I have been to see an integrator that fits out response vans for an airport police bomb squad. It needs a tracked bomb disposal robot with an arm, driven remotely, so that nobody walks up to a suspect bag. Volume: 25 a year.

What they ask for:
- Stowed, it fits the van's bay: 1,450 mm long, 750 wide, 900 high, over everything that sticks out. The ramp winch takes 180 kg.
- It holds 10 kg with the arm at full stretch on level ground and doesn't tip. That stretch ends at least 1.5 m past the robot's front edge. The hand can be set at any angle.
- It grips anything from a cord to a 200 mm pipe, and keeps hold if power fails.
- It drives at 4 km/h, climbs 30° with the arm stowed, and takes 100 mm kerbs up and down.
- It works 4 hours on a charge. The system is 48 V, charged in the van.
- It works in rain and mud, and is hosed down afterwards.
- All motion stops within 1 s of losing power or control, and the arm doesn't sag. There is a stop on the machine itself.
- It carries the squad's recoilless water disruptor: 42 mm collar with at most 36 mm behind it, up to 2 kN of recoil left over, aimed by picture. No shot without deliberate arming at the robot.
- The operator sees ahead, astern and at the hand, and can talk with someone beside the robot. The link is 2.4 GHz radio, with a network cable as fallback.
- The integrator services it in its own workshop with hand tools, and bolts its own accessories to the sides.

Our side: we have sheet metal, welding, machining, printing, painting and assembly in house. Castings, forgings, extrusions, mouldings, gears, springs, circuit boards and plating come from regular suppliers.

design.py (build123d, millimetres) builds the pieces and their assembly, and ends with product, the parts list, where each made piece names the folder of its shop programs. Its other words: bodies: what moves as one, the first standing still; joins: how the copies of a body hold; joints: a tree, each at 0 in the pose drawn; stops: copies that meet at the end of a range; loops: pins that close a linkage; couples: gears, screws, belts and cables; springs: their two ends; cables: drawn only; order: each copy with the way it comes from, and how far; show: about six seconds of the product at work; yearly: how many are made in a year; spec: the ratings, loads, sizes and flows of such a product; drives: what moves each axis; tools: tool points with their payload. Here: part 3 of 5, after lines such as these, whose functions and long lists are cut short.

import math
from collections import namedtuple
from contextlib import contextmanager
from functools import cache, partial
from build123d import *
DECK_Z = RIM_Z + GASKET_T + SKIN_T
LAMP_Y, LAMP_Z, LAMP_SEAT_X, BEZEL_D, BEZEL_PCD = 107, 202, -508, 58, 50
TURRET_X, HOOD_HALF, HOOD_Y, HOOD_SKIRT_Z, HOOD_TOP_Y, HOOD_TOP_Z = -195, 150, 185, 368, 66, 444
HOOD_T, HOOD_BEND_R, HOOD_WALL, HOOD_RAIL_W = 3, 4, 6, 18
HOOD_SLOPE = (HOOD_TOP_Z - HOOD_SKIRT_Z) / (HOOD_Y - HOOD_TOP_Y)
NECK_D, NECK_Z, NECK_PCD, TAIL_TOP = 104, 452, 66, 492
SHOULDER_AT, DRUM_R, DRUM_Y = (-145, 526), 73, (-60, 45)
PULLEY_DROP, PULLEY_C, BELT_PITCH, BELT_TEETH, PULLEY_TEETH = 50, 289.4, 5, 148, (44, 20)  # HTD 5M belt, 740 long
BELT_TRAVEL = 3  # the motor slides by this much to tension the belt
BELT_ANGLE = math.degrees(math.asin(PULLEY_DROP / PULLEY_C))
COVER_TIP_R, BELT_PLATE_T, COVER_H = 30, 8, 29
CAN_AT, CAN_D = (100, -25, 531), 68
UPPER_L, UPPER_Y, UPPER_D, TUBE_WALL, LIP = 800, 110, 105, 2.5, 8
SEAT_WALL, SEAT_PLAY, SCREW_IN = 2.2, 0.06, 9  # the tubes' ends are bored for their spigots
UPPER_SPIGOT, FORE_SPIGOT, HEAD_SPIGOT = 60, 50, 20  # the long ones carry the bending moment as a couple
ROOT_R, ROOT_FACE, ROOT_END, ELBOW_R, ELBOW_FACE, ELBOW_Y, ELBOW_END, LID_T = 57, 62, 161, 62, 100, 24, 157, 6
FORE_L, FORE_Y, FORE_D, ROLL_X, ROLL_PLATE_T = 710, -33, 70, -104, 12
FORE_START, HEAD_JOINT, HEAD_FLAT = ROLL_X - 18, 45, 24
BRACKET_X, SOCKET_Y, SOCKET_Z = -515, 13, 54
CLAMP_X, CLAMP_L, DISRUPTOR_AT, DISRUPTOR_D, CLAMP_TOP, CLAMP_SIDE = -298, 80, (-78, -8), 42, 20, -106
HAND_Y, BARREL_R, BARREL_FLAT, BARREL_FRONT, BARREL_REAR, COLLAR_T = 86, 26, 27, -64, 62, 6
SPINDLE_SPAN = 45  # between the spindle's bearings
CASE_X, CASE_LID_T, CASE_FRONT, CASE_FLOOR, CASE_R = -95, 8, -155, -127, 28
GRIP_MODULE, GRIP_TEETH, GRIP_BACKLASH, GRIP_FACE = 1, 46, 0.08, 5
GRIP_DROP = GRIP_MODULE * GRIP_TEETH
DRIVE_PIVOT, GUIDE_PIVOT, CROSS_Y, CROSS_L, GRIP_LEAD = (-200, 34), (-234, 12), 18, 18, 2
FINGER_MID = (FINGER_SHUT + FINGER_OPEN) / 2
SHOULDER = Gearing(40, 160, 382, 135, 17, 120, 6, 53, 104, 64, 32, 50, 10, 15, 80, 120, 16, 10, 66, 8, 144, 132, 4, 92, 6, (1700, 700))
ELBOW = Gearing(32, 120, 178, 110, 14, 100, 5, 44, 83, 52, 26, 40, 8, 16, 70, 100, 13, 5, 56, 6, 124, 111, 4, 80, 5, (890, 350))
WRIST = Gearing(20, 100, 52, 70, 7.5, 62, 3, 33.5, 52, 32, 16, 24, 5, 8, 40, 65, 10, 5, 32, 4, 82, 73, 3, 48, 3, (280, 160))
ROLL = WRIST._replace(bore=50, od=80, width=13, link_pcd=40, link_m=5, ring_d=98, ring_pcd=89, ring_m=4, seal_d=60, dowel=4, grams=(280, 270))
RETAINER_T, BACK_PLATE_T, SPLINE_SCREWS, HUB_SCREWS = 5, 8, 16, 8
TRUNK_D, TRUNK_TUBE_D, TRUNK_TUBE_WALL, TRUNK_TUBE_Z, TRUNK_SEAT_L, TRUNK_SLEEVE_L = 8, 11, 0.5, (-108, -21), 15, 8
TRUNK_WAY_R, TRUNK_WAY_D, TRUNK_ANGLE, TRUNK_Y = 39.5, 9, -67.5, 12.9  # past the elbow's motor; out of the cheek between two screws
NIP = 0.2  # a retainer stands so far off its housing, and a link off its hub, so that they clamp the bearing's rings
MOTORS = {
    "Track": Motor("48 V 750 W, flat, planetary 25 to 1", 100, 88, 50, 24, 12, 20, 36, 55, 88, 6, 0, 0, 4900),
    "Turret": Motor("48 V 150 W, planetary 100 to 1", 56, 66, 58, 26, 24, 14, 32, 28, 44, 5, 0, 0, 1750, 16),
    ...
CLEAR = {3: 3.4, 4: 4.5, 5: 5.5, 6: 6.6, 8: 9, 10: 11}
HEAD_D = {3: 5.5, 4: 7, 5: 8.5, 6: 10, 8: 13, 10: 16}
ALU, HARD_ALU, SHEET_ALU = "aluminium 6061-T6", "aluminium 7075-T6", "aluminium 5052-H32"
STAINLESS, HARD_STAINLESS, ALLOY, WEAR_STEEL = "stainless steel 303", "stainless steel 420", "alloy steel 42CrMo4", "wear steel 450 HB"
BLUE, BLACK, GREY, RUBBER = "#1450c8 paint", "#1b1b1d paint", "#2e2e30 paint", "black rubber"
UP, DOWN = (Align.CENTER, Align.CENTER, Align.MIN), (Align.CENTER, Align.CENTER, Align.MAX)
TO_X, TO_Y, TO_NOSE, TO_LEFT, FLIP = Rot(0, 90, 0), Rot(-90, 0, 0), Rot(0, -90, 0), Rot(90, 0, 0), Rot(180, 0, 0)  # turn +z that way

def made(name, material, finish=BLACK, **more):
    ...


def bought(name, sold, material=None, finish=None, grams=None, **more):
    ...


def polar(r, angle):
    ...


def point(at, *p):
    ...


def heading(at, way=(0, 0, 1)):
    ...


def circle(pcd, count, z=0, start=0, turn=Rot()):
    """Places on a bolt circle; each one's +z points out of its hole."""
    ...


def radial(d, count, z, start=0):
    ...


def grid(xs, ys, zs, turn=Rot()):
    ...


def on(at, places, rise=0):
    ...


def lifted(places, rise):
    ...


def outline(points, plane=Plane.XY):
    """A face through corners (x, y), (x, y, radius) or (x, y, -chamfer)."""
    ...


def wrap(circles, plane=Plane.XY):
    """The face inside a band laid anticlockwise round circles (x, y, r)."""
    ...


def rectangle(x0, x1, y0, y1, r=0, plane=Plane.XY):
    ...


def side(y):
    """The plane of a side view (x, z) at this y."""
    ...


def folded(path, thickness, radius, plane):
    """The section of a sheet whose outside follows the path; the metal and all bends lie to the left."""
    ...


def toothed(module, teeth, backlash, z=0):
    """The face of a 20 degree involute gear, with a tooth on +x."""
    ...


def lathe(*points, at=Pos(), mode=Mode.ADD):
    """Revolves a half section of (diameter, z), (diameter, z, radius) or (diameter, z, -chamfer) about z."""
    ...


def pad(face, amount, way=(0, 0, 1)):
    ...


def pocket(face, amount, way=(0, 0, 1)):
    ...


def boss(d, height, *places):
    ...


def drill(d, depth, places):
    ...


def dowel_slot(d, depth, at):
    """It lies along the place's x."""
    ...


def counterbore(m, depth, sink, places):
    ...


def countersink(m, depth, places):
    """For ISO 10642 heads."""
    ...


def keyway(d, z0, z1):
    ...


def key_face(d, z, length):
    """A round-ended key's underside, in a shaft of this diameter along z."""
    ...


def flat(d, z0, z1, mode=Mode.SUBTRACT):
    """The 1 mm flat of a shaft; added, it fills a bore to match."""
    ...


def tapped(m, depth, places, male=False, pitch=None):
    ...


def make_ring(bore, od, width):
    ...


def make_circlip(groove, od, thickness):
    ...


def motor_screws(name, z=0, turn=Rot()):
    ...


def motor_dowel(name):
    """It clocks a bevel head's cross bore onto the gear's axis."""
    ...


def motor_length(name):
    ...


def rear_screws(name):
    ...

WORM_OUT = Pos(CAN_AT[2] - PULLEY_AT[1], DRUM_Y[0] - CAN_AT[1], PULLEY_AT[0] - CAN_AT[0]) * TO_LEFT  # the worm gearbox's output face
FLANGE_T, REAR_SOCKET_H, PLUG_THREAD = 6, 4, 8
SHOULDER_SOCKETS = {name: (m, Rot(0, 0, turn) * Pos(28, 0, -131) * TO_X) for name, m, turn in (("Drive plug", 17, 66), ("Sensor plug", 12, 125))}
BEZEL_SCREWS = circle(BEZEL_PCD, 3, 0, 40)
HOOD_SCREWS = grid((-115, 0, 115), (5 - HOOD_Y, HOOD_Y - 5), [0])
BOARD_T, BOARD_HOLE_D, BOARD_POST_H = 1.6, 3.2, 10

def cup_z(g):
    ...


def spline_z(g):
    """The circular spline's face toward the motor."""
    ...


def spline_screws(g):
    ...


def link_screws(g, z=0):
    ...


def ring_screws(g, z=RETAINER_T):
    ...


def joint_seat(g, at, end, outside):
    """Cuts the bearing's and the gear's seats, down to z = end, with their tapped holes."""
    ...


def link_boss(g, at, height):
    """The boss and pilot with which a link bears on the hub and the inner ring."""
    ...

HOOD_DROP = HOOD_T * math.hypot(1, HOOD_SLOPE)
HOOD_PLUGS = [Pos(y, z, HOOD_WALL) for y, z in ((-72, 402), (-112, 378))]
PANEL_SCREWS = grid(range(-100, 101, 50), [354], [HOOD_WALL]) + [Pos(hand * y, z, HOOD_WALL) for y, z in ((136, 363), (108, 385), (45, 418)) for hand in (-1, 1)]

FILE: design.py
def hood_z(y):
    return HOOD_SKIRT_Z + (HOOD_Y - y) * HOOD_SLOPE


HOOD_PATH = [(HOOD_Y - 10, hood_z(HOOD_Y - 10)), (HOOD_TOP_Y, HOOD_TOP_Z), (-HOOD_TOP_Y, HOOD_TOP_Z), (10 - HOOD_Y, hood_z(HOOD_Y - 10))]

HOOD_RAIL = [(HOOD_Y - HOOD_RAIL_W, DECK_Z), (HOOD_Y, DECK_Z), (HOOD_Y, HOOD_SKIRT_Z - HOOD_DROP), (HOOD_Y - HOOD_RAIL_W, hood_z(HOOD_Y - HOOD_RAIL_W) - HOOD_DROP)]


@made("Hood roof", SHEET_ALU)
def make_hood_roof():
    with BuildPart() as roof:
        pad(folded(HOOD_PATH, HOOD_T, HOOD_BEND_R, Plane.YZ.offset(HOOD_WALL - HOOD_HALF)), 2 * (HOOD_HALF - HOOD_WALL), (1, 0, 0))
        drill(NECK_D + 2, HOOD_T, [Pos(0, 0, HOOD_TOP_Z)])
    return roof.part


@made("Hood rail", ALU)
def make_hood_rail():
    with BuildPart() as rail:
        pad(outline(HOOD_RAIL, Plane.YZ.offset(HOOD_WALL - HOOD_HALF)), 2 * (HOOD_HALF - HOOD_WALL), (1, 0, 0))
        for at in HOOD_SCREWS[1::2]:
            pocket(wrap([(at.position.X, at.position.Y + run, 4.5) for run in (0, 10)], Plane.XY.offset(DECK_Z + 10)), 30)
        drill(CLEAR[5], 10, lifted(HOOD_SCREWS[1::2], DECK_Z + 10))
    return rail.part


@made("Hood foot", ALU)
def make_hood_foot():
    """It stands on the lid behind the hood's corner, under the lid's first screw."""
    with BuildPart() as foot:
        pad(rectangle(-9, 31, -7.5, 7.5), 15)
        drill(CLEAR[4], 15, [Pos(0, 0, 15)])
    return foot.part


def hood_wall():
    """Lies flat: x across the robot, y up."""
    half = [(HOOD_Y, DECK_Z), (HOOD_Y, HOOD_SKIRT_Z, 4), (HOOD_TOP_Y, HOOD_TOP_Z, 7)]
    pad(outline(half + [(-p[0], *p[1:]) for p in half[::-1]]), HOOD_WALL)


@made("Hood front", SHEET_ALU)
def make_hood_front():
    with BuildPart() as wall:
        hood_wall()
        pocket(outline([(-105, 366, 4), (105, 366, 4), (38, 408, 6), (-38, 408, 6)]), HOOD_WALL)
        drill(3, HOOD_WALL, PANEL_SCREWS)
    return wall.part


@made("Hood panel", SHEET_ALU)
def make_hood_panel():
    with BuildPart() as panel:
        pad(outline([(-178, 348, 14), (178, 348, 14), (54, 427, 14), (-54, 427, 14)], Plane.XY.offset(HOOD_WALL)), 1.5)
        drill(CLEAR[3], 2, lifted(PANEL_SCREWS, 2))
    return panel.part


@made("Hood back", SHEET_ALU)
def make_hood_back():
    with BuildPart() as wall:
        hood_wall()
        drill(16, HOOD_WALL, HOOD_PLUGS)
    return wall.part


# ======== Shoulder, in the turret's coordinates

SHOULDER_JOINT = Pos(SHOULDER_AT[0], DRUM_Y[1], SHOULDER_AT[1]) * TO_Y
CARRIER_Z = DRUM_Y[0] - DRUM_Y[1]
BELT_PLATE_Y = DRUM_Y[0] - BELT_PLATE_T
SHOULDER_MOTOR = Pos(*CAN_AT) * TO_X
TAIL_SCREWS = circle(NECK_PCD, 6, TAIL_TOP, 30)
TAIL_CLAMP, CLAMP_HOLE_Y, CLAMP_HOLE_Z = Pos(42, 29, TAIL_TOP), 9, 7
CARRIER_SCREWS = circle(SHOULDER.spline_pcd, 4, CARRIER_Z, 45, FLIP)
INPUT_SEAT = (CARRIER_Z + 3, CARRIER_Z + 21)  # the two bearings
INPUT_RING_D, INPUT_RING_T, INPUT_RING_SCREWS = 50, 3, circle(39, 4)
BRAKE_Z, BRAKE_D, BRAKE_L = CARRIER_Z - 7, 84, 25
BRAKE_SCREWS, BRAKE_WAY = circle(74, 3, BRAKE_Z, 0, FLIP), Pos(225, 0)  # its lead leaves by the belt plate
PLATE_SCREWS = grid((-50, 44), [DRUM_Y[0]], [472], TO_LEFT)
BELT_LINE = Pos(SHOULDER_AT[0], BELT_PLATE_Y, SHOULDER_AT[1]) * TO_LEFT * Rot(0, 0, -BELT_ANGLE)  # +x runs to the small pulley
TANGENT = math.degrees(math.acos((DRUM_R - COVER_TIP_R) / PULLEY_C))
COVER_NOTCHES = (145, 215) + 2 * (-TANGENT, TANGENT)
COVER_SCREWS = [Pos(*polar(DRUM_R - 3.3, angle)) for angle in COVER_NOTCHES[:2]] + [Pos(run * PULLEY_C) * Pos(*polar(DRUM_R - 3.3 - run * (DRUM_R - COVER_TIP_R), hand * TANGENT)) for run in (0.2, 0.66) for hand in (-1, 1)]


@made("Shoulder housing", ALU)
def make_shoulder_housing():
    with BuildPart() as housing:
        rise = TAIL_TOP - SHOULDER_AT[1]
        crotch = SHOULDER_AT[0] + math.sqrt((DRUM_R + 12) ** 2 - (rise + 12) ** 2)  # centre of the R12 blend from drum to tail
        blend = Vector(*SHOULDER_AT) + (Vector(crotch, TAIL_TOP + 12) - Vector(*SHOULDER_AT)) * (DRUM_R / (DRUM_R + 12))
        pad(wrap([(*SHOULDER_AT, DRUM_R), (-60, NECK_Z, 0), (-70, TAIL_TOP - 20, 0)], side(DRUM_Y[0])), DRUM_Y[1] - DRUM_Y[0], (0, 1, 0))
        pad(outline([(-100, TAIL_TOP - 20), (-60, NECK_Z), (55, NECK_Z), (55, TAIL_TOP, 8), (crotch, TAIL_TOP), (crotch, TAIL_TOP + 12), (blend.X, blend.Y), SHOULDER_AT], side(DRUM_Y[0])), DRUM_Y[1] - DRUM_Y[0], (0, 1, 0))
        drill(24, DRUM_Y[1] - DRUM_Y[0], [Pos(crotch, DRUM_Y[1], TAIL_TOP + 12) * TO_Y])
        joint_seat(SHOULDER, SHOULDER_JOINT, CARRIER_Z, 30)
        counterbore(8, TAIL_TOP - NECK_Z, 9, TAIL_SCREWS)
        for d, depth in ((48, 4), (44, 34)):
            drill(d, depth, [Pos(0, 0, NECK_Z) * FLIP])
        drill(4, 12, [TAIL_CLAMP])
        drill(5, 16, PLATE_SCREWS)
    return housing.part


@bought("Twin clamp", "clamp block for two cables of 10 mm", "PP", "black plastic")
def make_twin_clamp():
    with BuildPart() as clamp:
        pad(rectangle(-16, 16, 0, 2 * CLAMP_HOLE_Z, 2, Plane.YZ.offset(-7)), 14, (1, 0, 0))
        drill(10.4, 14, grid([7], (-CLAMP_HOLE_Y, CLAMP_HOLE_Y), [CLAMP_HOLE_Z], TO_X))
        drill(CLEAR[4], 2 * CLAMP_HOLE_Z, [Pos(0, 0, 2 * CLAMP_HOLE_Z)])
    return clamp.part


@made("Input carrier", ALU, "aluminium")
def make_input_carrier():
    """Its lip and the bearing ring clamp the outer rings, and take the wave generator's thrust of 180 N either way."""
    top, (low, high) = spline_z(SHOULDER), INPUT_SEAT
    with BuildPart() as carrier:
        lathe((28, CARRIER_Z), (SHOULDER.spline_d - 0.2, CARRIER_Z, -0.5), (SHOULDER.spline_d - 0.2, top, -0.5), (108, top), (108, top - 1.5), (INPUT_RING_D + 0.5, top - 1.5), (INPUT_RING_D + 0.5, high - NIP), (31.99, high - NIP, -0.5), (31.99, low), (28, low))
        drill(3, 9, lifted(INPUT_RING_SCREWS, high - NIP))
        lathe((46, CARRIER_Z), (102, CARRIER_Z), (102, CARRIER_Z + 18), (46, CARRIER_Z + 18), mode=Mode.SUBTRACT)
        counterbore(6, top - CARRIER_Z, 16, lifted(spline_screws(SHOULDER), top - CARRIER_Z))
        drill(5, 16, CARRIER_SCREWS)
        drill(4, 8, lifted(BRAKE_SCREWS, -BRAKE_L))
    return carrier.part


@made("Input bearing ring", SHEET_ALU, "aluminium")
def make_input_bearing_ring():
    with BuildPart() as ring:
        lathe((28, 0), (INPUT_RING_D, 0), (INPUT_RING_D, INPUT_RING_T), (28, INPUT_RING_T))
        countersink(3, INPUT_RING_T, lifted(INPUT_RING_SCREWS, INPUT_RING_T))
    return ring.part


# It holds the reducer's input, so that the arm stays up if the belt fails; the peak of 630 N m comes back as under 4.
INPUT_BRAKE = f"slim spring-applied brake 5 N m, 24 V 10 W, bore 15 with flat, {BRAKE_D} x {BRAKE_L}"


@bought("Input brake stator", INPUT_BRAKE, "steel", "zinc steel", 520)
def make_input_brake_stator():
    with BuildPart() as stator:
        lathe((30, BRAKE_Z), (BRAKE_D, BRAKE_Z, -0.5), (BRAKE_D, BRAKE_Z + BRAKE_L, -0.5), (47, BRAKE_Z + BRAKE_L, -0.5), (47, BRAKE_Z + 6.2), (66, BRAKE_Z + 6.2), (66, BRAKE_Z + 2), (30, BRAKE_Z + 2))
        countersink(4, BRAKE_L, BRAKE_SCREWS)
    return stator.part


@bought("Input brake rotor", INPUT_BRAKE, "steel", "steel", 60)
def make_input_brake_rotor():
    with BuildPart() as rotor:
        low = CARRIER_Z - BELT_PLATE_T
        lathe((15.03, low), (20, low), (20, BRAKE_Z + 2.1), (65, BRAKE_Z + 2.1), (65, BRAKE_Z + 6.1), (20, BRAKE_Z + 6.1), (20, INPUT_SEAT[0]), (15.03, INPUT_SEAT[0]))
        flat(15.03, low, CARRIER_Z - 2.5, Mode.ADD)
    return rotor.part


@made("Shoulder input shaft", STAINLESS, "stainless steel")
def make_shoulder_input_shaft():
    low, top, collar = CARRIER_Z - BELT_PLATE_T - 21.7, spline_z(SHOULDER) + SHOULDER.spline_w + 4, INPUT_SEAT[1]
    with BuildPart() as shaft:
        lathe((0, low + 14), (5, low + 14), (5, low), (15, low, -0.5), (15, collar), (20, collar), (20, spline_z(SHOULDER)), (15, spline_z(SHOULDER)), (15, top, -0.5), (0, top))
        flat(15, low, CARRIER_Z - 2)
        flat(15, spline_z(SHOULDER), top)
    return shaft.part


def teardrop(big, small, z=0):
    return wrap([(0, 0, big), (PULLEY_C, 0, small)], Plane.XY.offset(z))


def on_belt_plate(places):
    return on(BELT_LINE.inverse(), places, BELT_PLATE_T)


BELT_PLATE_SCREWS = on_belt_plate(on(SHOULDER_JOINT, CARRIER_SCREWS) + PLATE_SCREWS)
WORM_SCREWS = on_belt_plate(on(SHOULDER_MOTOR * WORM_OUT, motor_screws("Shoulder")))


@made("Belt plate", ALU)
def make_belt_plate():
    with BuildPart() as plate:
        pad(teardrop(DRUM_R, COVER_TIP_R, -BELT_PLATE_T), BELT_PLATE_T)
        drill(BRAKE_D + 12, BELT_PLATE_T, [Pos()])
        drill(9, BELT_PLATE_T, [BRAKE_WAY])
        countersink(5, BELT_PLATE_T, BELT_PLATE_SCREWS)
        for d, depth, places in ((MOTORS["Shoulder"].pilot + 0.2, BELT_PLATE_T, [Pos(PULLEY_C, 0)]), (CLEAR[5], BELT_PLATE_T, WORM_SCREWS), (10.5, 3, WORM_SCREWS)):
            for at in places:  # the motor's slots; its screws are reached beside the pulley
                pocket(wrap([(at.position.X + run, at.position.Y, d / 2) for run in (-BELT_TRAVEL / 2, BELT_TRAVEL / 2)], Plane.XY.offset(-depth)), depth)
        drill(3, BELT_PLATE_T, COVER_SCREWS)
    return plate.part


@made("Belt cover", ALU)
def make_belt_cover():
    with BuildPart() as cover:
        pad(teardrop(DRUM_R, COVER_TIP_R), COVER_H)
        chamfer(cover.edges().group_by(Axis.Z)[-1], 1.5)
        pocket(teardrop(DRUM_R - 9.5, COVER_TIP_R - 7), COVER_H - 2.5)
        drill(CLEAR[3], COVER_H, lifted(COVER_SCREWS, COVER_H))
        for at, way in zip(COVER_SCREWS, COVER_NOTCHES):
            pocket(wrap([(*point(at, *polar(run, way), 0)[:2], 3.5) for run in (0, 6)], Plane.XY.offset(COVER_H - 17)), 17)
    return cover.part


PULLEY_R = [teeth * BELT_PITCH / (2 * math.pi) for teeth in PULLEY_TEETH]


PULLEY_SCREW = Pos(11, 0, 12.5) * TO_X  # in the small pulley, sunk below its teeth


def pulley(k, bore, hub_z):
    """z = 0 is the belt plate's outer face. Only the small one has flanges, so that the belt slides on."""
    tip = 2 * PULLEY_R[k] - 1.14
    rim = [(tip + 5, 3), (tip + 5, 4), (tip, 4), (tip, 21), (tip + 5, 21), (tip + 5, 22)] if k else [(tip, 3), (tip, 22)]
    with BuildPart() as wheel:
        lathe((bore + 0.03, hub_z), (20, hub_z), (20, 3), *rim, (bore + 0.03, 22))
        drill(3.4, 19 - 2 * k, circle(tip - 1, PULLEY_TEETH[k], 22 - k))
        flat(bore + 0.03, hub_z, 22, Mode.ADD)
        if k:
            drill(4, 12, lifted([PULLEY_SCREW], 5))
    return wheel.part


bought("Large pulley", f"timing pulley HTD 5M, {PULLEY_TEETH[0]} teeth, 15 mm belt, bore 15 with flat", "aluminium", "aluminium")(partial(pulley, 0, 15, 0))
bought("Small pulley", f"timing pulley HTD 5M, {PULLEY_TEETH[1]} teeth, 15 mm belt, bore 12 with flat, tapped M4", "steel", "steel", threads=tapped(4, 8.5, lifted([PULLEY_SCREW], 2.5)))(partial(pulley, 1, 12, 1))


@bought("Belt", f"timing belt HTD 5M, 15 wide, endless, {BELT_TEETH * BELT_PITCH} long", "rubber CR", RUBBER, 45)
def make_belt():
    with BuildPart() as belt:
        pad(teardrop(PULLEY_R[0] + 1.2, PULLEY_R[1] + 1.2, 5), 15)
        pocket(teardrop(PULLEY_R[0] - 0.57, PULLEY_R[1] - 0.57, 5), 15)
    return belt.part


def motor_can(d, bore, mouth, name, round_end):
    """A cover over a motor, screwed to its rear end; in the motor's coordinates."""
    end = -motor_length(name)
    lathe((bore, mouth), (d, mouth, -0.4), (d, end - 5, round_end), (0, end - 5), (0, end), (bore, end))
    countersink(4, 5, lifted(rear_screws(name), 5))


def plug_outlet(name):
    """Where the cable leaves an angled plug: the drive's aft, the sensors' forward."""
    m, at = SHOULDER_SOCKETS[name]
    return Pos(0, 0, 9.5 + m / 2) * (TO_NOSE if name == "Drive plug" else TO_X) * Pos(0, 0, m + 9)


def make_angled_plug(name):
    m = SHOULDER_SOCKETS[name][0]
    with BuildPart() as plug:
        lathe((0, -PLUG_THREAD), (m, -PLUG_THREAD, -0.5), (m, 0), (m + 3, 0), (m + 3, 9, -0.8), (m - 3, 9), (m - 3, 9.5 + m / 2), (0, 9.5 + m / 2))
        lathe((0, 0), (m - 4, 0), (m, -8), (m, -1.5 * m - 9, -1), (0, -1.5 * m - 9), at=plug_outlet(name))
    return plug.part


for plug_name, poles, plug_grams in (("Drive plug", "2 poles of 25 A and 5 for signals", 40), ("Sensor plug", "8 poles of 2 A", 15)):
    plug_m = SHOULDER_SOCKETS[plug_name][0]
    bought(plug_name, f"sealed angled plug M{plug_m} with coupling screw, keyed, {poles}", "aluminium", BLACK, plug_grams, threads=tapped(plug_m, PLUG_THREAD, [Pos()], True, 1))(partial(make_angled_plug, plug_name))


@made("Shoulder motor can", ALU)
def make_shoulder_motor_can():
    with BuildPart() as can:
        motor_can(CAN_D, 63, -0.3, "Shoulder", 3)
        for m, at in SHOULDER_SOCKETS.values():  # the plugs go in through these
            drill(m + 5, 8, lifted([at], 8))
    return can.part


# ======== Upper arm: x along it from the shoulder axis

ROOT_JOINT, ELBOW_JOINT = Pos(0, DRUM_Y[1], 0) * TO_Y, Pos(0, ELBOW_Y, 0) * TO_LEFT
ROOT_SIDE, ROOT_FLOOR, ROOT_BORE, ROOT_WAY = DRUM_Y[1] + 6, 18, 96, 44
ROOT_PORT, ELBOW_PORT = Pos(ROOT_FACE, UPPER_Y, 0) * TO_X, Pos(-ELBOW_FACE, UPPER_Y, 0) * TO_NOSE
PORT_SCREWS = circle(84, 8, 0, 22.5)
UPPER_TUBE_L = UPPER_L - ELBOW_FACE - ROOT_FACE - 2 * LIP
ROOT_LID, ELBOW_LID = Pos(0, ROOT_END, 0) * TO_Y, Pos(0, ELBOW_END, 0) * TO_Y
ROOT_LID_SCREWS, ELBOW_LID_T = circle(105, 12), 3
ELBOW_LID_SCREWS = [Pos(*polar(ELBOW_R - 3.7, angle)) for angle in (-90, -30, 30, 90)] + grid([8 - ELBOW_FACE], (-30, 30), [0])
ELBOW_MOTOR = Pos(-MOTORS["Elbow"].reach, UPPER_Y, 0) * TO_X
UPPER_GLAND = Pos(-UPPER_D / 2, 0, UPPER_TUBE_L - UPPER_SPIGOT - 15) * TO_NOSE  # for the elbow encoder's lead
TRUNK_GLAND = Pos(UPPER_D / 2, 0, UPPER_SPIGOT + 15) * TO_X  # underneath
ROD_D, ROD_STEP, ROD_COUNT = 6, 55, 7

ROD = Rot(0, 0, 235) * Pos(UPPER_D / 2 - TUBE_WALL - ROD_D / 2, 0, 200)  # high on the tube's left side
ROD_SCREWS = grid([ROD_D / 2 + TUBE_WALL], [0], [ROD_STEP * k for k in range(ROD_COUNT)], TO_X)
BUS_SIZE, BUS_PLUG_X, BUS_PLUG_Y = (60, 64), 20, (12, 0, -12)  # plugs: in, elbow, forearm
BUS_HOLES = grid([0], (-27, 27), [0])
BUS_BOARD = ROOT_LID * Pos(0, 0, -2 - BOARD_POST_H) * FLIP


def tube_port(at, bore, depth):
    drill(74, 2.5, [at])
    drill(bore, depth, [at])
    drill(6, 15, on(at, PORT_SCREWS))


def rim_notches(at, places, depth):
    """Seats for screw heads that break out of a round rim, down from at."""
    for x, y, _ in (spot.position for spot in places):
        pocket(at * wrap([(x * reach, y * reach, 3.2) for reach in (1, 1.1)]), depth, heading(at, (0, 0, -1)))


@made("Upper arm root", ALU)
def make_upper_arm_root():
    with BuildPart() as root:
        pad(wrap([(0, 0, ROOT_R), (ROOT_FACE, -UPPER_D / 2, 0), (ROOT_FACE, UPPER_D / 2, 0)], side(ROOT_SIDE)), ROOT_END - ROOT_SIDE, (0, 1, 0))
        link_boss(SHOULDER, ROOT_JOINT, 6)
        drill(ROOT_BORE, ROOT_END - DRUM_Y[1] - ROOT_FLOOR, [ROOT_LID])
        drill(CLEAR[8], ROOT_FLOOR, on(ROOT_JOINT, link_screws(SHOULDER, ROOT_FLOOR)))
        drill(3, 10, on(ROOT_LID, ROOT_LID_SCREWS))
        tube_port(ROOT_PORT, ROOT_WAY, 24)
        rim_notches(Pos(0, ROOT_SIDE, 0) * TO_LEFT, ROOT_LID_SCREWS[3:10], 5)  # the drum and its inner end plate are one piece
    return root.part


@made("Root lid", ALU)
def make_root_lid():
    with BuildPart() as lid:
        lathe((0, -2), (ROOT_BORE - 0.1, -2, -0.5), (ROOT_BORE - 0.1, 0), (2 * ROOT_R, 0), (2 * ROOT_R, LID_T, -0.8), (0, LID_T))
        rim_notches(Pos(0, 0, LID_T), ROOT_LID_SCREWS, 3.5)
        drill(CLEAR[3], LID_T, lifted(ROOT_LID_SCREWS, LID_T))
        drill(3, 7, [at * FLIP for at in lifted(BUS_HOLES, -2)])
    return lid.part


@made("Arm bus board", "FR4", "green plastic")
def make_arm_bus_board():
    with BuildPart() as board:
        Box(*BUS_SIZE, BOARD_T, align=UP)
        drill(BOARD_HOLE_D, BOARD_T, lifted(BUS_HOLES, BOARD_T))
    return board.part


ELBOW_SHAPE = [(0, 0, ELBOW_R), (-ELBOW_FACE, 47, 0), (-ELBOW_FACE, -47, 0)]


@made("Elbow lid", SHEET_ALU)
def make_elbow_lid():
    with BuildPart() as lid:
        pad(wrap(ELBOW_SHAPE), ELBOW_LID_T)
        countersink(3, ELBOW_LID_T, lifted(ELBOW_LID_SCREWS, ELBOW_LID_T))
    return lid.part


def seat_d(d):
    return d - 2 * SEAT_WALL


def spigot_screws(d, count, spigot, at, start=0):
    """A ring at each end of a long spigot, one ring in a short one; the tube runs up from at."""
    return on(at, [spot for z in [SCREW_IN] + [spigot - SCREW_IN] * (spigot > 3 * SCREW_IN) for spot in radial(d, count, z, start)])


def arm_tube(d, length, first, last):
    """Its ends are bored for spigots of these lengths."""
    seat, bore = seat_d(d), d - 2 * TUBE_WALL
    lathe((seat, 0), (d, 0), (d, length), (seat, length), (seat, length - last - 1), (bore, length - last - 1), (bore, first + 1), (seat, first + 1))


UPPER_TUBE_SCREWS = [spot for at in (Pos(), Pos(0, 0, UPPER_TUBE_L) * FLIP) for spot in spigot_screws(UPPER_D, 8, UPPER_SPIGOT, at)]


@made("Upper tube end", ALU)
def make_upper_tube_end():
    spigot, top = seat_d(UPPER_D) - SEAT_PLAY, LIP + UPPER_SPIGOT
    with BuildPart() as end:
        lathe((68, -2), (73.95, -2, -0.4), (73.95, 0), (UPPER_D, 0, -4), (UPPER_D, LIP), (spigot, LIP), (spigot, top, -1), (89, top), (89, LIP + 2), (68, LIP + 2))
        counterbore(6, top, UPPER_SPIGOT - 2, lifted(PORT_SCREWS, top))
        drill(6, 10, spigot_screws(UPPER_D, 8, UPPER_SPIGOT, Pos(0, 0, LIP)))
        drill(TRUNK_WAY_D, LIP + 4, [Pos(0, TRUNK_WAY_R, LIP + 2)])
    return end.part


@made("Upper tube", ALU)
def make_upper_tube():
    with BuildPart() as tube:
        arm_tube(UPPER_D, UPPER_TUBE_L, UPPER_SPIGOT, UPPER_SPIGOT)
        drill(CLEAR[6], 5, UPPER_TUBE_SCREWS)
        drill(CLEAR[3], 5, on(ROD, ROD_SCREWS))
        drill(16, 6, [UPPER_GLAND, TRUNK_GLAND])
    return tube.part


@made("Cable rod", ALU, "aluminium")
def make_cable_rod():
    """The cables in the upper tube are tied to it."""
    with BuildPart() as rod:
        boss(ROD_D, ROD_STEP * (ROD_COUNT - 1) + 16, (0, 0, -8))
        drill(3, ROD_D + TUBE_WALL, ROD_SCREWS)
    return rod.part


@made("Elbow housing", ALU)
def make_elbow_housing():
    motor, floor = MOTORS["Elbow"], UPPER_Y - 43
    with BuildPart() as housing:
        pad(wrap(ELBOW_SHAPE, side(floor - 4)), ELBOW_END - floor + 4, (0, 1, 0))
        boss(2 * ELBOW_R, floor - 4 - ELBOW_Y, ELBOW_JOINT * FLIP)
        # Hollow under the lid, but for a rib round the motor's nose
        rib = motor.nose / 2 + 4
        hollows = [(UPPER_Y + rib, [(0, 0, ELBOW.spline_d / 2), (-75, 39, 8.5), (-75, -39, 8.5)])]
        for hand in (-1, 1):
            for y, corners in ((UPPER_Y - 22, ((-20, 42), (-75, 39), (-75, rib + 8.5), (-20, rib + 8.5))), (floor, ((-55, 40), (-75, 39), (-75, rib + 8.5), (-62, rib + 8.5)))):
                hollows.append((y, [(x, hand * z, 8.5) for x, z in corners[::hand]]))
        for y, circles in hollows:
            pocket(wrap(circles, side(y)), ELBOW_END - y, (0, 1, 0))
        joint_seat(ELBOW, ELBOW_JOINT, ELBOW_Y - ELBOW_END, 22)
        drill(3, 10, on(ELBOW_LID, ELBOW_LID_SCREWS))
        tube_port(ELBOW_PORT, motor.nose + 0.05, 52)
        drill(4, 13, on(ELBOW_MOTOR, motor_screws("Elbow", 0, FLIP)))
        drill(2.97, 7, [ELBOW_MOTOR * motor_dowel("Elbow") * FLIP])
        drill(TRUNK_WAY_D, 20, [ELBOW_PORT * Pos(0, TRUNK_WAY_R)])
    return housing.part


def bevel_reach(name):
    """From a bevel head's middle to each end of its hollow shaft."""
    return MOTORS[name].nose / 2 - 3


def input_shaft(g, name, middle):
    """Its collar sets the wave generator off the bevel head's hollow shaft, whose middle is given; an end screw draws each against it."""
    top, low, m = spline_z(g) + g.spline_w + 3.7, middle - bevel_reach(name) + 0.3, g.shaft // 2
    d, collar = g.shaft - 0.02, middle + bevel_reach(name)
    with BuildPart() as shaft:
        lathe((0, low), (d, low, -0.5), (d, collar), (g.shaft + 3.5, collar), (g.shaft + 3.5, spline_z(g)), (d, spline_z(g)), (d, top, -0.5), (0, top))
        flat(d, low, collar)
        flat(d, spline_z(g), top)
        drill(m, 12.5, [Pos(0, 0, top), Pos(0, 0, low) * FLIP])
    return shaft.part


RING_GROOVE_D, RING_GROOVE_W, RING_W, ELBOW_SHAFT_BORE = 15.2, 1.1, 1, TRUNK_TUBE_D + 1
ELBOW_SHAFT_Z = (ELBOW_Y - UPPER_Y - bevel_reach("Elbow"), spline_z(ELBOW) + ELBOW.spline_w + 4)  # the faces that its two rings bear on
bought("Retaining ring", f"spiral retaining ring without lugs, for a shaft of {ELBOW.shaft}", "spring steel", "blackened steel", flexible=True)(partial(make_circlip, RING_GROOVE_D, 19, RING_W))


@made("Elbow input shaft", STAINLESS, "stainless steel")
def make_elbow_input_shaft():
    """Hollow, for the trunk. Its collar lies between bevel head and wave generator, and a ring at each end keeps them on."""
    (low, top), d, bore = ELBOW_SHAFT_Z, ELBOW.shaft - 0.02, ELBOW_SHAFT_BORE
    collar = low + 2 * bevel_reach("Elbow")
    groove = lambda z: [(d, z), (RING_GROOVE_D, z), (RING_GROOVE_D, z + RING_GROOVE_W), (d, z + RING_GROOVE_W)]
    with BuildPart() as shaft:
        lathe((bore, low - 3), (d, low - 3, -0.5), *groove(low - RING_GROOVE_W), (d, collar), (d + 4, collar), (d + 4, spline_z(ELBOW)), (d, spline_z(ELBOW)), *groove(top), (d, top + 3, -0.5), (bore, top + 3))
        flat(d, low - 3, collar)
        flat(d, spline_z(ELBOW), top + 3)
    return shaft.part


# ======== Forearm: x runs back along it, with the elbow axis at 0

FORE_AXIS = Pos(0, FORE_Y, 0)
ROLL_JOINT = FORE_AXIS * Pos(ROLL_X, 0, 0) * TO_NOSE
CHEEK_Y, FOOT_Y, FOOT_Z, FOOT_L = (8.5, 18.5), -9, (44, 68), 26  # a foot over and a foot under the roll housing
CHEEK_SCREWS = [Pos(ROLL_X, y, hand * z) * TO_NOSE for y, z in ((-1, 60), (11, 51)) for hand in (-1, 1)]
CHEEK_DOWELS = grid([ROLL_X], [12], (-62.5, 62.5), TO_NOSE)
WRIST_END = spline_z(WRIST) - BACK_PLATE_T
ROLL_SET = Pos(0, 0, cup_z(ROLL) - cup_z(WRIST))  # the gear set lies so much deeper behind the wider bearing
ROLL_MOTOR = ROLL_SET * Pos(0, 0, WRIST_END)
ELBOW_SOCKETS = grid([ROLL_X - ROLL_PLATE_T], (FORE_Y - SOCKET_Y, FORE_Y + SOCKET_Y), [SOCKET_Z + 7], TO_NOSE)  # to the clamp; to the wrist
ROLL_CAN_HOLES = [Rot(0, 0, turn) * Pos(WRIST.ring_d / 2, 0, -88) * TO_X for turn in (-32, 0, 180)]  # to the two sockets; underneath, from the trunk


@made("Elbow cheek", HARD_ALU)
def make_elbow_cheek():
    heel, (low, high) = ROLL_X + FOOT_L, FOOT_Z
    with BuildPart() as cheek:
        pad(wrap([(0, 0, 44), (heel, high, 0), (ROLL_X, high, 0), (ROLL_X, -high, 0), (heel, -high, 0)], side(CHEEK_Y[0])), CHEEK_Y[1] - CHEEK_Y[0], (0, 1, 0))
        pocket(rectangle(ROLL_X - 20, ROLL_X + 24, -32, 32, 12, side(CHEEK_Y[0])), CHEEK_Y[1] - CHEEK_Y[0], (0, 1, 0))
        for hand in (-1, 1):
            pad(rectangle(ROLL_X, heel, *sorted((hand * low, hand * high)), 0, side(FOOT_Y)), CHEEK_Y[0] - FOOT_Y, (0, 1, 0))
        link_boss(ELBOW, ELBOW_JOINT, ELBOW_Y - CHEEK_Y[1])
        drill(38, 10, [Pos(0, CHEEK_Y[0], 0) * TO_LEFT])
        # The trunk turns out of the axis in a keyhole, and leaves by a groove behind the motor's can
        pocket(wrap([(0, 0, 6.5), (*polar(12, TRUNK_ANGLE), TRUNK_WAY_D / 2)], side(CHEEK_Y[0])), ELBOW_Y + 3 - CHEEK_Y[0], (0, 1, 0))
        pocket(wrap([(*polar(run, TRUNK_ANGLE), TRUNK_WAY_D / 2) for run in (12, 56)], side(CHEEK_Y[0])), TRUNK_WAY_D, (0, 1, 0))
        counterbore(6, ELBOW_Y - CHEEK_Y[0], 6.5, on(ELBOW_JOINT, link_screws(ELBOW, ELBOW_Y - CHEEK_Y[0])))
        drill(8, 22, CHEEK_SCREWS)
        drill(4.97, 11, CHEEK_DOWELS)
    return cheek.part


@made("Roll plate", HARD_ALU)
def make_roll_plate():
    face, high, r = Plane.YZ.offset(ROLL_X - ROLL_PLATE_T), FOOT_Z[1], ROLL.ring_d / 2 + 1
    corners = ((-43, -high, 6), (53, -high, 5), (53, high, 5), (40, high + 7, 8), (-28, high + 7, 8), (-28, 45, 7), (-r, 24, 20), (-r, -24, 20), (-43, -40, 7))
    with BuildPart() as plate:
        pad(outline([(FORE_Y + y, z, radius) for y, z, radius in corners], face), ROLL_PLATE_T, (1, 0, 0))
        pad(rectangle(FORE_Y - 43, FOOT_Y - 1, -high, -r - 2, 6, face), 30, (1, 0, 0))  # the arm's rest
        drill(ROLL.seal_d + 8, ROLL_PLATE_T, on(ROLL_JOINT, [Pos()], ROLL_PLATE_T))
        countersink(ROLL.ring_m, ROLL_PLATE_T, on(ROLL_JOINT, ring_screws(ROLL, ROLL_PLATE_T)))
        drill(CLEAR[8], ROLL_PLATE_T, lifted(CHEEK_SCREWS, ROLL_PLATE_T))
        lower, upper = lifted(CHEEK_DOWELS, ROLL_PLATE_T)
        drill(5.02, ROLL_PLATE_T, [lower])
        dowel_slot(5.02, ROLL_PLATE_T, upper)
        drill(16, ROLL_PLATE_T, ELBOW_SOCKETS)
    return plate.part


@made("Roll housing", HARD_ALU)
def make_roll_housing():
    """Its face lies back, so that the roll plate clamps the split outer ring."""
    end, step = spline_z(ROLL) - BACK_PLATE_T + 0.5, cup_z(ROLL) - 3
    with BuildPart() as housing:
        lathe((0, end), (77, end, -0.4), (77, end + 4), (WRIST.ring_d, end + 4, -0.4), (WRIST.ring_d, step), (ROLL.ring_d, step, -3), (ROLL.ring_d, -NIP, -0.4), (0, -NIP))
        joint_seat(ROLL, Pos(), end, 18)
        drill(ROLL.seal_d + 10, -step + 12, [Pos()])
    return housing.part


@made("Wrist gear housing", HARD_ALU)
def make_wrist_gear_housing():
    end, waist, seat = WRIST_END + 0.5, cup_z(WRIST) - 3, spline_z(WRIST) + WRIST.spline_w + 3
    with BuildPart() as housing:
        lathe((0, end), (75, end, -0.4), (75, seat), (68, seat), (68, waist), (WRIST.ring_d, waist), (WRIST.ring_d, 0, -0.4), (0, 0))
        joint_seat(WRIST, Pos(), end, 16)
    return housing.part


def back_plate():
    top = spline_z(WRIST)
    lathe((0, WRIST_END), (WRIST.spline_d - 0.05, WRIST_END, -0.3), (WRIST.spline_d - 0.05, top, -0.3), (54, top), (54, top - 1), (0, top - 1))
    counterbore(3, BACK_PLATE_T, 3.5, lifted(spline_screws(WRIST), BACK_PLATE_T))


@made("Roll motor plate", ALU, "aluminium")
def make_roll_motor_plate():
    with BuildPart() as plate:
        back_plate()
        drill(MOTORS["Roll"].pilot + 0.05, BACK_PLATE_T, [Pos(0, 0, spline_z(WRIST))])
        countersink(3, BACK_PLATE_T, motor_screws("Roll", spline_z(WRIST) - 1))
    return plate.part


@made("Roll motor can", ALU)
def make_roll_motor_can():
    with BuildPart() as can:
        motor_can(WRIST.ring_d, 77.1, 4.2, "Roll", 4)
        drill(16, 6, ROLL_CAN_HOLES)
    return can.part


FORE_SEAT, FORE_FLOOR = seat_d(FORE_D) - SEAT_PLAY, 11
FORE_TUBE_L = FORE_START + FORE_L - HEAD_JOINT
FORE_TUBE_SCREWS = spigot_screws(FORE_D, 6, FORE_SPIGOT, Pos(), 30) + spigot_screws(FORE_D, 6, HEAD_SPIGOT, Pos(0, 0, FORE_TUBE_L) * FLIP, 30)
FORE_TUBE = FORE_AXIS * Pos(FORE_START, 0, 0) * TO_NOSE  # its +x is the top
BRACKET_RUN, BRACKET_TOP = FORE_START - BRACKET_X, 68
BRACKET_SCREWS = [Pos(BRACKET_TOP, 0, run) * TO_X for run in (-5, 5)]
BRACKET_SOCKETS = [Pos(SOCKET_Z - 3, y, 10) for y in (-SOCKET_Y, SOCKET_Y)]
BRACKET_WAYS = [Pos(20, y, 0) * TO_NOSE for y in (-SOCKET_Y, SOCKET_Y)]
FORE_GLAND = Rot(0, 0, 30) * Pos(FORE_D / 2, 0, 118) * TO_X  # on the far side


@made("Forearm tube end", HARD_ALU)
def make_forearm_tube_end():
    start = ROLL_X - FORE_START
    with BuildPart() as end:
        lathe((0, ROLL_PLATE_T + 0.5), (FORE_D, ROLL_PLATE_T + 0.5, -0.4), (FORE_D, start), (FORE_SEAT, start), (FORE_SEAT, start + FORE_SPIGOT, -1), (0, start + FORE_SPIGOT))
        link_boss(ROLL, Pos(), ROLL_PLATE_T + 0.5)
        drill(56, start + FORE_SPIGOT - ROLL_PLATE_T - 3, [Pos(0, 0, start + FORE_SPIGOT)])
        drill(52, 5, [Pos(0, 0, FORE_FLOOR + 5)])
        drill(CLEAR[ROLL.link_m], FORE_FLOOR, link_screws(ROLL, FORE_FLOOR))
        drill(5, 9, spigot_screws(FORE_D, 6, FORE_SPIGOT, Pos(0, 0, start), 30))
    return end.part


@made("Forearm tube", ALU)
def make_forearm_tube():
    with BuildPart() as tube:
        arm_tube(FORE_D, FORE_TUBE_L, FORE_SPIGOT, HEAD_SPIGOT)
        drill(CLEAR[5], 5, FORE_TUBE_SCREWS)
        drill(3, 5, on(Pos(0, 0, BRACKET_RUN), BRACKET_SCREWS, FORE_D / 2 - BRACKET_TOP))
        drill(9, 16, on(Pos(0, 0, BRACKET_RUN), [at * FLIP for at in BRACKET_WAYS], 16))
        drill(16, 6, [FORE_GLAND])
    return tube.part


@made("Plug bracket", ALU)
def make_plug_bracket():
    with BuildPart() as bracket:
        pad(outline([(24, -26), (BRACKET_TOP, -26, 10), (BRACKET_TOP, 26, 10), (24, 26)], Plane.XY.offset(-10)), 20)
        drill(FORE_D, 20, [Pos(0, 0, 10)])
        drill(16, 17, BRACKET_SOCKETS)
        drill(9, SOCKET_Z - 23, BRACKET_WAYS)
        counterbore(3, BRACKET_TOP - 30, 1.5, BRACKET_SCREWS)
    return bracket.part


bought("Cable sleeve", "rubber sleeve 6 x 9 x 8", "rubber EPDM", RUBBER)(partial(make_ring, 6, 9.3, 8))

# The camera clamp lies with x across the robot, y up and z along the forearm.
CLAMP = FORE_AXIS * Plane((CLAMP_X, 0, 0), (0, 1, 0), (1, 0, 0)).location
CLAMP_R, EAR_T, EAR_TOP = FORE_D / 2 + 5, 8, 51
CLAMP_SCREWS = grid([1 + EAR_T], (6 - EAR_TOP, EAR_TOP - 6), (-26, 26), TO_X)
# The seat is for a recoilless water disruptor, with 2 kN of recoil left at most: 160 N m on the roll bearing. The barrel's collar
# bears on a shoulder at the bore's rear end, and two set screws keep it there. The disruptor is not fitted.
DISRUPTOR_SHOULDER, DISRUPTOR_SCREWS = (36, 6), grid([DISRUPTOR_AT[0]], [-36], (-4, 22), TO_LEFT)  # bore and length
CAMERA = Pos(DISRUPTOR_AT[0], CLAMP_TOP + 5, -20) * TO_Y
CAMERA_DOWELS, CAMERA_SCREW = grid([0], (-13, 13), [0]), Pos(0, 0, -5.5) * FLIP  # the dowels line it up with the bore
LASER = Pos(CLAMP_SIDE, -2, 0) * TO_NOSE
LASER_SCREWS = grid([0], (-16, 16), [0])
TERMINALS, TERMINAL_SCREWS = Pos(-63, -36, 0) * TO_LEFT, grid([0], (-17, 17), [0])  # underneath


@made("Camera clamp", ALU)
def make_camera_clamp():
    with BuildPart() as clamp:
        ears = [(-1, EAR_TOP), (-1 - EAR_T, EAR_TOP), (-1 - EAR_T, CLAMP_R - 0.5, 7), (-25, 33, 12)]
        pad(outline(ears + [(-42, CLAMP_TOP + 5, 12), (CLAMP_SIDE, CLAMP_TOP + 5, 6), (CLAMP_SIDE, -36, 12), (-24, -36, 12), (-1 - EAR_T, 0.5 - CLAMP_R, 7), (-1 - EAR_T, -EAR_TOP), (-1, -EAR_TOP)], Plane.XY.offset(-CLAMP_L / 2)), CLAMP_L)
        top = Pos(0, 0, CLAMP_L / 2)
        drill(FORE_D, CLAMP_L, [top])
        drill(DISRUPTOR_SHOULDER[0], CLAMP_L, [top * Pos(*DISRUPTOR_AT)])
        drill(DISRUPTOR_D, CLAMP_L, [top * Pos(*DISRUPTOR_AT, -DISRUPTOR_SHOULDER[1])])
        drill(12, 7, [top * Pos(-50, 9), Pos(-50, 9, -CLAMP_L / 2) * FLIP])
        pocket(rectangle(-31, 21, 9 - CLAMP_L / 2, CLAMP_L / 2 - 9, 8.5, Plane.YZ.offset(-54)), 54, (1, 0, 0))  # hollow behind the tube
        drill(6, EAR_T + 6, lifted(CLAMP_SCREWS, -EAR_T - 2))
        drill(CLEAR[6], 8, [CAMERA])
        drill(HEAD_D[6] + 1, 60, [CAMERA * CAMERA_SCREW * FLIP])  # the screw goes in from below, across the bore
        drill(2.97, 9, on(CAMERA, CAMERA_DOWELS))
        drill(6, 10, DISRUPTOR_SCREWS)
        drill(3, 7, on(LASER, LASER_SCREWS))
        drill(3, 9, on(TERMINALS, TERMINAL_SCREWS))
    return clamp.part


@made("Clamp cap", ALU)
def make_clamp_cap():
    with BuildPart() as cap:
        half = [(1, -EAR_TOP), (1 + EAR_T, -EAR_TOP), (1 + EAR_T, -CLAMP_R + 0.5, 7), (CLAMP_R, -22, 32)]
        pad(outline(half + [(p[0], -p[1], *p[2:]) for p in half[::-1]], Plane.XY.offset(-CLAMP_L / 2)), CLAMP_L)
        drill(FORE_D, CLAMP_L, [Pos(0, 0, CLAMP_L / 2)])
        counterbore(6, EAR_T + 8, 8, lifted(CLAMP_SCREWS, 8))
    return cap.part


CAMERA_FACE = Pos(0, 42, 49) * TO_Y


@bought("Aiming camera", "bullet camera with LED ring lamp and foot, 12 V 6 W", "aluminium", BLACK, 260, threads=tapped(3, 8, on(CAMERA_FACE, BEZEL_SCREWS)) + tapped(6, 14, [FLIP]))
def make_aiming_camera():
    with BuildPart() as camera:
        lathe((0, -92), (10, -92), (10, -82), (46, -82, 5), (46, -22), (BEZEL_D, -16), (BEZEL_D, 0), (30, 0), (28, -3), (16, -3), (14, 0), (0, 1), at=CAMERA_FACE)
        lathe((0, 0), (36, 0), (36, 5, -1.5), (20, 5), (20, 9), (0, 9))
        pad(rectangle(-12, 12, -17, 17, 4, Plane.XY.offset(9)), 22)
        drill(3, 8, on(CAMERA_FACE, BEZEL_SCREWS))
        drill(6, 14, [FLIP])
        first, second = lifted(CAMERA_DOWELS, 5)
        drill(3.02, 5, [first])
        dowel_slot(3.02, 5, second * Rot(0, 0, 90))
    return camera.part


@bought("Aiming laser", "aiming laser with foot, 12 V 5 mW", "aluminium", "#44464a paint", 90)
def make_aiming_laser():
    with BuildPart() as laser:
        ribs = [(d, z + run) for z in (20, 30, 40) for d, run in ((20, 0), (24, 0), (24, 6), (20, 6))]
        lathe((0, -42), (20, -42, -1), *ribs, (20, 50), (24, 50), (24, 60, -1), (6, 60), (6, 57), (0, 57), at=Pos(0, 0, 13) * TO_X * FLIP)
        pad(rectangle(-14, 14, -20, 20, 3), 4)
        drill(CLEAR[3], 4, lifted(LASER_SCREWS, 4))
    return laser.part


@bought("Firing terminals", "sealed push terminal block, two poles, 30 V 10 A", "PA6", "black plastic", 12)
def make_firing_terminals():
    """The leads of the disruptor's cartridge go in under its two buttons."""
    with BuildPart() as block:
        pad(rectangle(-7, 7, -21, 21, 3), 2)
        pad(rectangle(-7, 7, -12, 12, 1), 10)
        boss(8, 4, *grid([0], (-6, 6), [10]))
        drill(2.5, 8, grid([-7], (-6, 6), [6], TO_NOSE))
        drill(CLEAR[3], 2, lifted(TERMINAL_SCREWS, 2))
    return block.part


# The wrist head lies with z back along the forearm and the wrist axis on y.
PITCH_JOINT = Pos(0, HEAD_FLAT - WRIST_END, 0) * TO_Y * Rot(0, 0, 180)
HEAD_SCREWS = grid((-20, 20), [-HEAD_FLAT], (-10, 10), TO_LEFT)
WRIST_MOTOR, WRIST_CAP = Pos(0, 0, HEAD_JOINT) * FLIP, Pos(0, -HEAD_FLAT, 0) * TO_LEFT
CAP_SCREWS = circle(38, 4)


@made("Wrist head", HARD_ALU)
def make_wrist_head():
    with BuildPart() as head:
        bore, well, end = MOTORS["Wrist"].nose + 0.05, MOTORS["Wrist"].flange + 1, HEAD_JOINT + HEAD_SPIGOT
        lathe((0, -36), (FORE_D, -36, 22), (FORE_D, HEAD_JOINT), (FORE_SEAT, HEAD_JOINT), (FORE_SEAT, end, -1), (well, end, -0.5), (well, HEAD_JOINT), (bore, HEAD_JOINT, -0.5), (bore, -29), (0, -29))
        for y in (HEAD_FLAT, -HEAD_FLAT - 12):
            pocket(rectangle(-36, 36, -40, 42 if y > 0 else 28, 0, side(y)), 12, (0, 1, 0))
        drill(22, 2 * HEAD_FLAT, [Pos(0, HEAD_FLAT, 0) * TO_Y])
        counterbore(5, 2 * HEAD_FLAT, 9, HEAD_SCREWS)
        drill(3, 8, on(WRIST_CAP, CAP_SCREWS))
        drill(4, 12, on(WRIST_MOTOR, motor_screws("Wrist", 0, FLIP)))
        drill(2.97, 7, [WRIST_MOTOR * motor_dowel("Wrist") * FLIP])
        drill(5, 9, spigot_screws(FORE_D, 6, HEAD_SPIGOT, Pos(0, 0, HEAD_JOINT), 30))
    return head.part


@made("Wrist cap", ALU, GREY)
def make_wrist_cap():
    with BuildPart() as cap:
        lathe((0, 15), (18, 15), (18, -2), (21.9, -2, -0.4), (21.9, 0), (54, 0), (54, 11, -1), (46, 11), (46, 13), (28, 19, 8), (0, 19))
        counterbore(3, 19, 11, lifted(CAP_SCREWS, 19))
    return cap.part


@made("Pitch back plate", HARD_ALU, "aluminium")
def make_pitch_back_plate():
    with BuildPart() as plate:
        back_plate()
        boss(21.95, 3, (0, 0, WRIST_END - 3))
        drill(12, 12, [Pos(0, 0, spline_z(WRIST))])
        drill(5, BACK_PLATE_T, grid((-20, 20), (-10, 10), [spline_z(WRIST)]))
    return plate.part


@made("Wrist input shaft", STAINLESS, "stainless steel")
def make_wrist_input_shaft():
    return input_shaft(WRIST, "Wrist", WRIST_END - HEAD_FLAT)


# ======== Hand: x runs back along it, with the wrist axis at 0

SADDLE_H = HAND_Y - BARREL_FLAT - FORE_Y - HEAD_FLAT + WRIST_END
BARREL_SCREWS = grid((-14, 14), [-BARREL_FLAT], (-32, 32), TO_Y)
BARREL_NOSE = Pos(BARREL_FRONT, 0, 0) * TO_NOSE
COLLAR_SCREWS = circle(44.5, 4, 0, 45)
SPINDLE_BACK = -SPINDLE_SPAN - 7  # the rear bearing's back, from the barrel's face
SPIN_MOTOR = BARREL_NOSE * Pos(0, 0, SPINDLE_BACK - 10)
SPIN_RING_Z = -26  # the gripper roll's absolute encoder
SPIN_HEAD = BARREL_NOSE * Pos(0, 16.9, SPIN_RING_Z) * TO_Y
TIE_X = (-54, -30, 38)


@made("Wrist saddle", HARD_ALU)
def make_wrist_saddle():
    with BuildPart() as saddle:
        lathe((0, RETAINER_T + 0.5), (WRIST.ring_d, RETAINER_T + 0.5, -0.4), (WRIST.ring_d, SADDLE_H, -0.4), (0, SADDLE_H))
        link_boss(WRIST, Pos(), RETAINER_T + 0.5)
        counterbore(WRIST.link_m, SADDLE_H, 4.5, link_screws(WRIST, SADDLE_H))
        drill(5, SADDLE_H - RETAINER_T - 0.5, grid((-14, 14), (-32, 32), [SADDLE_H]))
    return saddle.part


@made("Wrist barrel", HARD_ALU)
def make_wrist_barrel():
    with BuildPart() as barrel:
        boss(2 * BARREL_R, BARREL_REAR - BARREL_FRONT, BARREL_NOSE * FLIP)
        pad(rectangle(-BARREL_FLAT, 0, -BARREL_R, BARREL_R, 0, Plane.YZ.offset(-24)), 48, (1, 0, 0))
        pad(rectangle(-BARREL_FLAT, 6 - BARREL_FLAT, -38, 38, 0, Plane.YZ.offset(-24)), 48, (1, 0, 0))
        seat = SPIN_MOTOR.position.X - BARREL_FRONT
        lathe((0, 0), (38, 0), (37, -0.5), (37, SPINDLE_BACK), (34.5, SPINDLE_BACK), (34.5, 5 - seat), (18.05, 5 - seat), (18.05, -seat), (46, -seat), (46, BARREL_FRONT - BARREL_REAR), (0, BARREL_FRONT - BARREL_REAR), at=BARREL_NOSE, mode=Mode.SUBTRACT)
        drill(CLEAR[5], 6, lifted(BARREL_SCREWS, 6))
        drill(3, 11, on(BARREL_NOSE, COLLAR_SCREWS))
        drill(5, 12, lifted([SPIN_HEAD], 12))
        countersink(3, 5, on(SPIN_MOTOR, motor_screws("Spin", 5)))
    return barrel.part


@made("Barrel collar", ALU)
def make_barrel_collar():
    with BuildPart() as collar:
        lathe((35, 0), (55, 0, -0.4), (55, COLLAR_T, -1), (35, COLLAR_T, -0.4))
        countersink(3, COLLAR_T, lifted(COLLAR_SCREWS, COLLAR_T))
    return collar.part


SPINDLE_TOP, SPINDLE_SOCKET, SPINDLE_END = BARREL_FRONT - CASE_X, SPINDLE_BACK + 26, SPINDLE_BACK - 3.5
SPINDLE_SCREWS = circle(28, 4, 0, 45)


@made("Spindle", HARD_ALU, "grey anodised aluminium")
def make_spindle():
    """z = 0 is the barrel's front face."""
    with BuildPart() as spindle:
        shaft, groove = MOTORS["Spin"].shaft, [(25.01, SPINDLE_BACK - 1.3), (23.9, SPINDLE_BACK - 1.3), (23.9, SPINDLE_BACK), (25.01, SPINDLE_BACK)]
        lathe((shaft + 0.03, SPINDLE_END, -0.4), (25.01, SPINDLE_END, -0.5), *groove, (25.01, 0), (28, 0), (28, COLLAR_T + 0.5), (37, COLLAR_T + 0.5), (37, SPINDLE_TOP, -0.5), (19.95, SPINDLE_TOP), (19.95, SPINDLE_TOP + 3, -0.4), (16.5, SPINDLE_TOP + 3), (16.5, SPINDLE_SOCKET), (shaft + 0.03, SPINDLE_SOCKET))
        keyway(shaft, SPINDLE_END, SPINDLE_SOCKET)
        drill(5, 15, lifted(SPINDLE_SCREWS, SPINDLE_TOP))
    return spindle.part


@made("Spindle spacer", ALU, "aluminium")
def make_spindle_spacer():
    return make_ring(25.1, 28.5, SPINDLE_SPAN - 7)


bought("Spindle encoder ring", "magnet ring 32.5 mm for an absolute encoder", "ferrite", "grey steel")(partial(make_ring, 28.54, 32.5, 4))
bought("Circlip", "external circlip DIN 471 25 x 1.2", "spring steel", "blackened steel", flexible=True)(partial(make_circlip, 23.9, 29.5, 1.2))
bought("Pin clip", "external circlip DIN 471 6 x 0.7", "spring steel", "blackened steel", flexible=True)(partial(make_circlip, 5.7, 8.3, 0.7))


@bought("Cable saddle", "adhesive cable guide, bore 10", "PA6", "black plastic", 2)
def make_cable_saddle():
    with BuildPart() as saddle:
        pad(outline([(-8, BARREL_R - 3), (8, BARREL_R - 3), (7, BARREL_R + 14, 6), (-7, BARREL_R + 14, 6)], Plane.YZ.offset(-2.5)), 5, (1, 0, 0))
        drill(2 * BARREL_R, 5, [Pos(2.5, 0, 0) * TO_X])
        drill(10.4, 5, [Pos(2.5, 0, BARREL_R + 7) * TO_X])
    return saddle.part


# ---- Gripper

CASE_BACK = CASE_X - CASE_LID_T
LID_SCREWS = grid([CASE_X], (-22, 22), (22, -GRIP_DROP - 22), TO_X)
GRIP_MOTOR = Pos(CASE_FLOOR - 5, 0, -GRIP_DROP) * TO_X
SCREW_AXIS = Pos(CASE_FRONT, 0, 0) * TO_NOSE
PALM_SCREWS = circle(34, 4, 0, 45)
CASE_GLAND = Pos(CASE_FRONT + 15, 0, CASE_R)
CASE_WAY = Pos(CASE_GLAND.position.X, CASE_R, 19.5) * TO_Y  # for the leads to grip motor, camera and lamp
CASE_SLEEVE_IN = 9.5
SPOT_SCREWS = grid([CASE_FRONT + 5], (-15, 15), [CASE_R])
GEAR_Z = CASE_FRONT - CASE_FLOOR - 15  # the gears' rear face, on the screw's axis
BOX = GRIP_MOTOR * Pos(0, 0, -motor_length("Grip"))
BOX_FRONT, BOX_DROP = -40, 11
BOX_SCREWS = grid((BOX_DROP - 26, BOX_DROP + 26), (-18, 18), [BOX_FRONT], FLIP)


def case_face(x):
    return rectangle(-CASE_R, CASE_R, -GRIP_DROP - CASE_R, CASE_R, 9, Plane.YZ.offset(x))


@made("Gear case lid", HARD_ALU)
def make_gear_case_lid():
    with BuildPart() as lid:
        pad(case_face(CASE_BACK), CASE_LID_T, (1, 0, 0))
        drill(20, CASE_LID_T, [Pos(CASE_X, 0, 0) * TO_X])
        drill(CLEAR[4], CASE_LID_T, LID_SCREWS)
        drill(CLEAR[5], CASE_LID_T, on(Pos(CASE_BACK, 0, 0) * TO_NOSE, SPINDLE_SCREWS))
    return lid.part


@made("Gear case", HARD_ALU)
def make_gear_case():
    with BuildPart() as case:
        pad(case_face(CASE_FRONT), CASE_BACK - CASE_FRONT, (1, 0, 0))
        pocket(wrap([(0, -GRIP_DROP, 25.5), (0, 0, 25.5)], Plane.YZ.offset(CASE_FLOOR)), CASE_BACK - CASE_FLOOR, (1, 0, 0))
        with BuildSketch(Plane.YZ.offset(CASE_FLOOR)):  # a channel round the motor's boss
            with BuildLine(mode=Mode.PRIVATE) as channel:
                CenterArc((0, -GRIP_DROP), 21.2, 125, 290)
            SlotArc(channel.wire(), 8.6)
        extrude(amount=-22, mode=Mode.SUBTRACT)
        drill(26, 14, [SCREW_AXIS])
        drill(20, 30, [SCREW_AXIS])
        drill(CLEAR[4], 30, on(SCREW_AXIS, PALM_SCREWS))
        drill(MOTORS["Grip"].d + 0.5, 30, [GRIP_MOTOR * FLIP * Pos(0, 0, 30)])
        drill(MOTORS["Grip"].pilot + 0.05, 5, lifted([GRIP_MOTOR], 5))
        countersink(3, 5, on(GRIP_MOTOR, motor_screws("Grip", 5)))
        drill(4, 13, lifted(LID_SCREWS, -CASE_LID_T))
        drill(16, 12, [CASE_GLAND])
        drill(7, CASE_R, [CASE_WAY])
        drill(9, CASE_SLEEVE_IN, [CASE_WAY])
        drill(3, 10, SPOT_SCREWS)
    return case.part


@made("Grip gear", "steel C45", "steel")
def make_grip_gear():
    with BuildPart() as gear:
        pad(toothed(GRIP_MODULE, GRIP_TEETH, GRIP_BACKLASH), GRIP_FACE)
        boss(15, 10, (0, 0, 0))
        drill(10, GRIP_FACE, circle(28, 6, GRIP_FACE, 30))
        drill(8.03, 10, [Pos(0, 0, 10)])
        keyway(8, 0, 10)
    return gear.part


LEAD_THREAD = (9, 66)


@made("Lead screw", HARD_STAINLESS, "stainless steel", threads=tapped(10, LEAD_THREAD[1] - LEAD_THREAD[0], [Pos(0, 0, LEAD_THREAD[1])], True, GRIP_LEAD) + tapped(6, 8, [Pos(0, 0, GEAR_Z)], True))
def make_lead_screw():
    with BuildPart() as shaft:
        lathe((0, GEAR_Z - 8), (6, GEAR_Z - 8, -0.6), (6, GEAR_Z + 1.6), (8, GEAR_Z + 1.6), (8, GEAR_Z + 10.3), (10.01, GEAR_Z + 10.3, -0.3), (10.01, 2), (14, 2), (14, 5), (10, 5), (10, LEAD_THREAD[1], -1.2), (0, LEAD_THREAD[1]))
        pocket(*key_face(8, GEAR_Z + 6, 8), (1, 0, 0))
    return shaft.part


@made("Screw spacer", STAINLESS, "stainless steel")
def make_screw_spacer():
    return make_ring(10.1, 14, -14 - GEAR_Z - 10)


def cross_x(angle):
    """Where the crosshead stands when the links lean out by this angle."""
    return DRIVE_PIVOT[0] - (DRIVE_PIVOT[1] - CROSS_Y) * math.tan(math.radians(angle - FINGER_MID))


CROSS_W, NOSE_END, PALM_BOSS = 2 * (CROSS_Y + 5.5), -168, 44
